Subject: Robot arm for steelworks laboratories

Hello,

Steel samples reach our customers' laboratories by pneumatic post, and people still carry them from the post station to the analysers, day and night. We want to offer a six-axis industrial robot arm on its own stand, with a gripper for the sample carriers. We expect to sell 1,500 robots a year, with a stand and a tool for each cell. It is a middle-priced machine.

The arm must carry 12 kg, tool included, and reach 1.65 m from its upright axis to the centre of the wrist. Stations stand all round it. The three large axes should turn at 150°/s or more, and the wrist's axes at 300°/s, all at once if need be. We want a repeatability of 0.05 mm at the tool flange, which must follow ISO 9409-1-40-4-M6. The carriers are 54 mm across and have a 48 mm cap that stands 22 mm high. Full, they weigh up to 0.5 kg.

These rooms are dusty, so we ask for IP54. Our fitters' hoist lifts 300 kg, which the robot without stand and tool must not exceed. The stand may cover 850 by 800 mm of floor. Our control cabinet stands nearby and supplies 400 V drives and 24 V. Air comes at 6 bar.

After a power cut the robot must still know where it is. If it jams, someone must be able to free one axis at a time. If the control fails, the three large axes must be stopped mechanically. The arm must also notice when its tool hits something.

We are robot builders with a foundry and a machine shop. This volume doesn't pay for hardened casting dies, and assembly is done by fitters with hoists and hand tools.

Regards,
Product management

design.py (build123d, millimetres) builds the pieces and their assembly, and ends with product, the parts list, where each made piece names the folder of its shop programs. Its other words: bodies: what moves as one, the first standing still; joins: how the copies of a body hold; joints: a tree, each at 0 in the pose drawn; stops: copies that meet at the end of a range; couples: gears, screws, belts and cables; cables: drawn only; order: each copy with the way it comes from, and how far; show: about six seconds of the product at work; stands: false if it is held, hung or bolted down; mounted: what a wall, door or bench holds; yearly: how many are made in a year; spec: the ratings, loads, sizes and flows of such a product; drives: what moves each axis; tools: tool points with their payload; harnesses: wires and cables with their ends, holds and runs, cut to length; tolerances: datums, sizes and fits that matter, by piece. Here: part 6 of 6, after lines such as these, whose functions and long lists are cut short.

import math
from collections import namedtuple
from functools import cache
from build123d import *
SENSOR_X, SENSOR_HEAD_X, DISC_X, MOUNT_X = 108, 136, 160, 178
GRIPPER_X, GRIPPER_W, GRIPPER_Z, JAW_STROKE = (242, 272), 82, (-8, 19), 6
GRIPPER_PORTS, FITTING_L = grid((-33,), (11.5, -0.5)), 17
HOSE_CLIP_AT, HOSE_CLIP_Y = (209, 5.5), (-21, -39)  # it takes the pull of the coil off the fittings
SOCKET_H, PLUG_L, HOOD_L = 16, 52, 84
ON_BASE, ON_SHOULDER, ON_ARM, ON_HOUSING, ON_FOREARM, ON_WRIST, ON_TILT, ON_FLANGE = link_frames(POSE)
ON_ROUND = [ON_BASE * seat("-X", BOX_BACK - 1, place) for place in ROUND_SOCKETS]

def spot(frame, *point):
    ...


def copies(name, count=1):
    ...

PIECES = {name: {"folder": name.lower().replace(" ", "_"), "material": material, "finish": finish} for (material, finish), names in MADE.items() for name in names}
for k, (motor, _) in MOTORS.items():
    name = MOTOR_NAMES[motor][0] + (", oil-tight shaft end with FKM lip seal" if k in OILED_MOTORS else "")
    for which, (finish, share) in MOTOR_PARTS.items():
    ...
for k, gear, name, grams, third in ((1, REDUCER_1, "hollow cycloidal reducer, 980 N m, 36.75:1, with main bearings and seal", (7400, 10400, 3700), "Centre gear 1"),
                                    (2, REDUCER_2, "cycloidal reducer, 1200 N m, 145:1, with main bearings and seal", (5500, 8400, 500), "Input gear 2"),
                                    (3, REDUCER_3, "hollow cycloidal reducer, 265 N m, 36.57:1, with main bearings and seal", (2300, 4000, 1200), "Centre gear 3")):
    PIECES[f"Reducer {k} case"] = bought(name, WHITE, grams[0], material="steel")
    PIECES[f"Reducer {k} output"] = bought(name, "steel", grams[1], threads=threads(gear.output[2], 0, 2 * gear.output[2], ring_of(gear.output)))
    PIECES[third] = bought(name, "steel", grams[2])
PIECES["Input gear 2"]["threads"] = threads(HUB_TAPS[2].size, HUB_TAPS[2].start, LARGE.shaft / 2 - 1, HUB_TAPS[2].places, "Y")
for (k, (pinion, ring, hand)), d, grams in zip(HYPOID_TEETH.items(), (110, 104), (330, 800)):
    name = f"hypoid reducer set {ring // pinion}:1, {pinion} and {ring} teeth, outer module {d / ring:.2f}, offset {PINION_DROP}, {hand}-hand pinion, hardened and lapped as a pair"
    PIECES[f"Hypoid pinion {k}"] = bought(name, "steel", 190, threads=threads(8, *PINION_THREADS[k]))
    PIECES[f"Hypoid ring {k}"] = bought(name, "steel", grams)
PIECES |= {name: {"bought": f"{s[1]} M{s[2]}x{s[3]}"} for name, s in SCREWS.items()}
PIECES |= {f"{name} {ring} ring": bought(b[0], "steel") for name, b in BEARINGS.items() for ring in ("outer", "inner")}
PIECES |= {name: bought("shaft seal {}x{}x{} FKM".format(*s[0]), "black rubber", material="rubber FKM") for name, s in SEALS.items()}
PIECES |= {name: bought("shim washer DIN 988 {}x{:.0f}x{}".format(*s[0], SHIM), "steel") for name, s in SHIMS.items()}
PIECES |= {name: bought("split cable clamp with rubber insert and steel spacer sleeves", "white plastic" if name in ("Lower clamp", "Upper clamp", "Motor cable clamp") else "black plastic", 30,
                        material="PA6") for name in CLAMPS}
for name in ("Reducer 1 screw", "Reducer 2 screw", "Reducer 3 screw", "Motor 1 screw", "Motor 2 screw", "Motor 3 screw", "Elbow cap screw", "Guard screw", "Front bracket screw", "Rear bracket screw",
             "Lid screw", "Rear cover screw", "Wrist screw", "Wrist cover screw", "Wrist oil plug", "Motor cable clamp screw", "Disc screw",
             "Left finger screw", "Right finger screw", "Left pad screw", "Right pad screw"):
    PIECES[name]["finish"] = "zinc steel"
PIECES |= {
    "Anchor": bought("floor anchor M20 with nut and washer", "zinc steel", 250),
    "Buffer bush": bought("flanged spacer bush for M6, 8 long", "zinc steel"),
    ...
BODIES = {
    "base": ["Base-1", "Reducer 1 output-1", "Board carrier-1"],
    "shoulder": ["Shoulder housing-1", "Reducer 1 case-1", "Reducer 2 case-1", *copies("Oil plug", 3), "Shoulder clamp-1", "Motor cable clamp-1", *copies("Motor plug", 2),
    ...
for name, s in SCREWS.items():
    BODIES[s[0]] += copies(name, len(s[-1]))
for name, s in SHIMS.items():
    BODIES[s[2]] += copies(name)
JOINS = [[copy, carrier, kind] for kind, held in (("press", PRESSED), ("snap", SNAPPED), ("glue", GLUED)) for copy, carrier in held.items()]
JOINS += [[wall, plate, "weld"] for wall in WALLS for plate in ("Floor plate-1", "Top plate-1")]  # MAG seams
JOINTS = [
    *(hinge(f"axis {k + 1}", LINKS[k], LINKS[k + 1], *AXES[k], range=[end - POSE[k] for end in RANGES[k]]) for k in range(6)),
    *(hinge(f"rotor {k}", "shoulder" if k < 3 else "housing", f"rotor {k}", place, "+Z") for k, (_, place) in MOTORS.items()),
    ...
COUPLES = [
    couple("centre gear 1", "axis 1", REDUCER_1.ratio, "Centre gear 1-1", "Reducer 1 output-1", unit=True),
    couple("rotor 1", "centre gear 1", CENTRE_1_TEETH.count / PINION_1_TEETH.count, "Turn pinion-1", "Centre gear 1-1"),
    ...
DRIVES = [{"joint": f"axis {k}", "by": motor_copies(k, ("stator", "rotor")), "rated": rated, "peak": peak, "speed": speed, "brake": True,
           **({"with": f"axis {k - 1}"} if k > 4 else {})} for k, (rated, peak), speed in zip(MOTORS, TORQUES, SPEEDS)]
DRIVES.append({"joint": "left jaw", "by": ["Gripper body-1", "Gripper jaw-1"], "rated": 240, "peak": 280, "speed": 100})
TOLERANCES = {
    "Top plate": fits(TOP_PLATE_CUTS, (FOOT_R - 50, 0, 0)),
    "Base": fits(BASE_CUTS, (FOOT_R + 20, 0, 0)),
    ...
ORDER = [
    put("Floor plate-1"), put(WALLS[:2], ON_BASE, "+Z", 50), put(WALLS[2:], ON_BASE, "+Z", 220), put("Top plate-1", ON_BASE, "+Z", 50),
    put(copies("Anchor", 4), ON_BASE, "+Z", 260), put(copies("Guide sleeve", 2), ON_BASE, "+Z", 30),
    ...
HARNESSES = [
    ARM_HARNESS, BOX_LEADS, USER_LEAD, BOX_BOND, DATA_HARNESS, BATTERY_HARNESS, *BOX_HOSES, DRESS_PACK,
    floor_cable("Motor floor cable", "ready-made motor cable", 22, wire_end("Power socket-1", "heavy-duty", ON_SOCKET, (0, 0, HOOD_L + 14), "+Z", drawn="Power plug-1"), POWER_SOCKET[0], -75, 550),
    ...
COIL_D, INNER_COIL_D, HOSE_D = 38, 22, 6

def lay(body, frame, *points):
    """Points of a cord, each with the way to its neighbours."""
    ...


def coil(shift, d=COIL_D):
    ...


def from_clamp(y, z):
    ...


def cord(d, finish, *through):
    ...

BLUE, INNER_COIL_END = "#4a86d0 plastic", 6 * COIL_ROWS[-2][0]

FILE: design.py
CORDS = [
    *(cord(HOSE_D, BLUE, from_clamp(shift, 3), coil(shift), lay("flange", ON_FLANGE, (150, -58, z - 10), (178, -52, z - 2)),
           lay("flange", ON_FLANGE, *((x, y, z) for x in (HOSE_CLIP_AT[0] - 6, GRIPPER_X[0] - FITTING_L, GRIPPER_X[0] - 3))))
      for shift, (y, z) in zip((-HOSE_D / 2, HOSE_D / 2), GRIPPER_PORTS)),
    cord(4.5, "black rubber", from_clamp(2.5, -3), coil(2.5, INNER_COIL_D)[:INNER_COIL_END],
         lay("flange", ON_FLANGE, (70, -62, -58), (90, -56, -12), (98, -38, 36), (112, -6, 68), (SENSOR_HEAD_X + 1, 0, 70))),
    cord(4, "black plastic", from_clamp(-2.5, -3), coil(-2.5, INNER_COIL_D)[:INNER_COIL_END],
         lay("flange", ON_FLANGE, (58, -70, -58), (76, -74, -15), (98, -76, 14), (SENSOR_X + 7, -62, 18), (SENSOR_X + 7, -52, 18))),
]
product = {
    "name": "Six-axis industrial robot arm with sample gripper",
    "yearly": 1500,  # of the robot; pedestal, valve box and tool are built for each cell
    "pieces": PIECES,
    "bodies": BODIES,
    "joins": JOINS,
    "joints": JOINTS,
    "couples": COUPLES,
    # The jaws close on the carrier's cap; without one they go on by JAW_SPARE
    "stops": [{"joint": joint, "at": at, "between": pair} for k, joint in ((1, "left jaw"), (2, "right jaw"))
              for at, pair in ((0, [f"Finger pad-{k}", "Sample cap-1"]), (JAW_STROKE, [f"Gripper jaw-{k}", "Gripper body-1"]))],
    "drives": DRIVES,
    "tools": [{"on": "Tool flange-1", "at": spot(ON_FLANGE, 0, 0, 0), "payload_kg": 12}],
    "harnesses": HARNESSES,
    "cables": CORDS,
    "tolerances": TOLERANCES,
    "order": ORDER,
    "show": [
        {"move": {"axis 2": -35, "axis 3": 35}, "seconds": 1},
        {"move": {"axis 1": 185, "axis 2": -15, "axis 3": -20, "axis 5": 35}, "seconds": 1.8},
        {"move": {"axis 2": 15, "axis 3": -5, "axis 4": -35, "axis 5": -15, "axis 6": -70}, "seconds": 1.2},
        {"move": {"axis 1": 0, "axis 2": -35, "axis 3": 35, "axis 4": 0, "axis 5": 0, "axis 6": 0}, "seconds": 1.8},
        {"move": {"axis 2": 0, "axis 3": 0}, "seconds": 1},
        {"move": {"left jaw": JAW_STROKE}, "seconds": 0.4},
    ],
    "stands": False,
    "mounted": ["Floor plate-1", *copies("Anchor", 4)],
    # 272 kg of robot; the pedestal (157 kg) and the tool with its valve box (6 kg) are estimates.
    # Behind the base's union the air runs in hoses and bought units, so its flow is given only that far
    "spec": {"grams": 435000, "volts": 400, "watts": 3400, "ip": 54,
             "flows": [{"of": "air", "bar": 6, "in": spot(ON_ROUND[2], 0, 0, PLUG_L - 2), "out": spot(ON_ROUND[2], 0, 0, -8), "bore": 3}]},
}
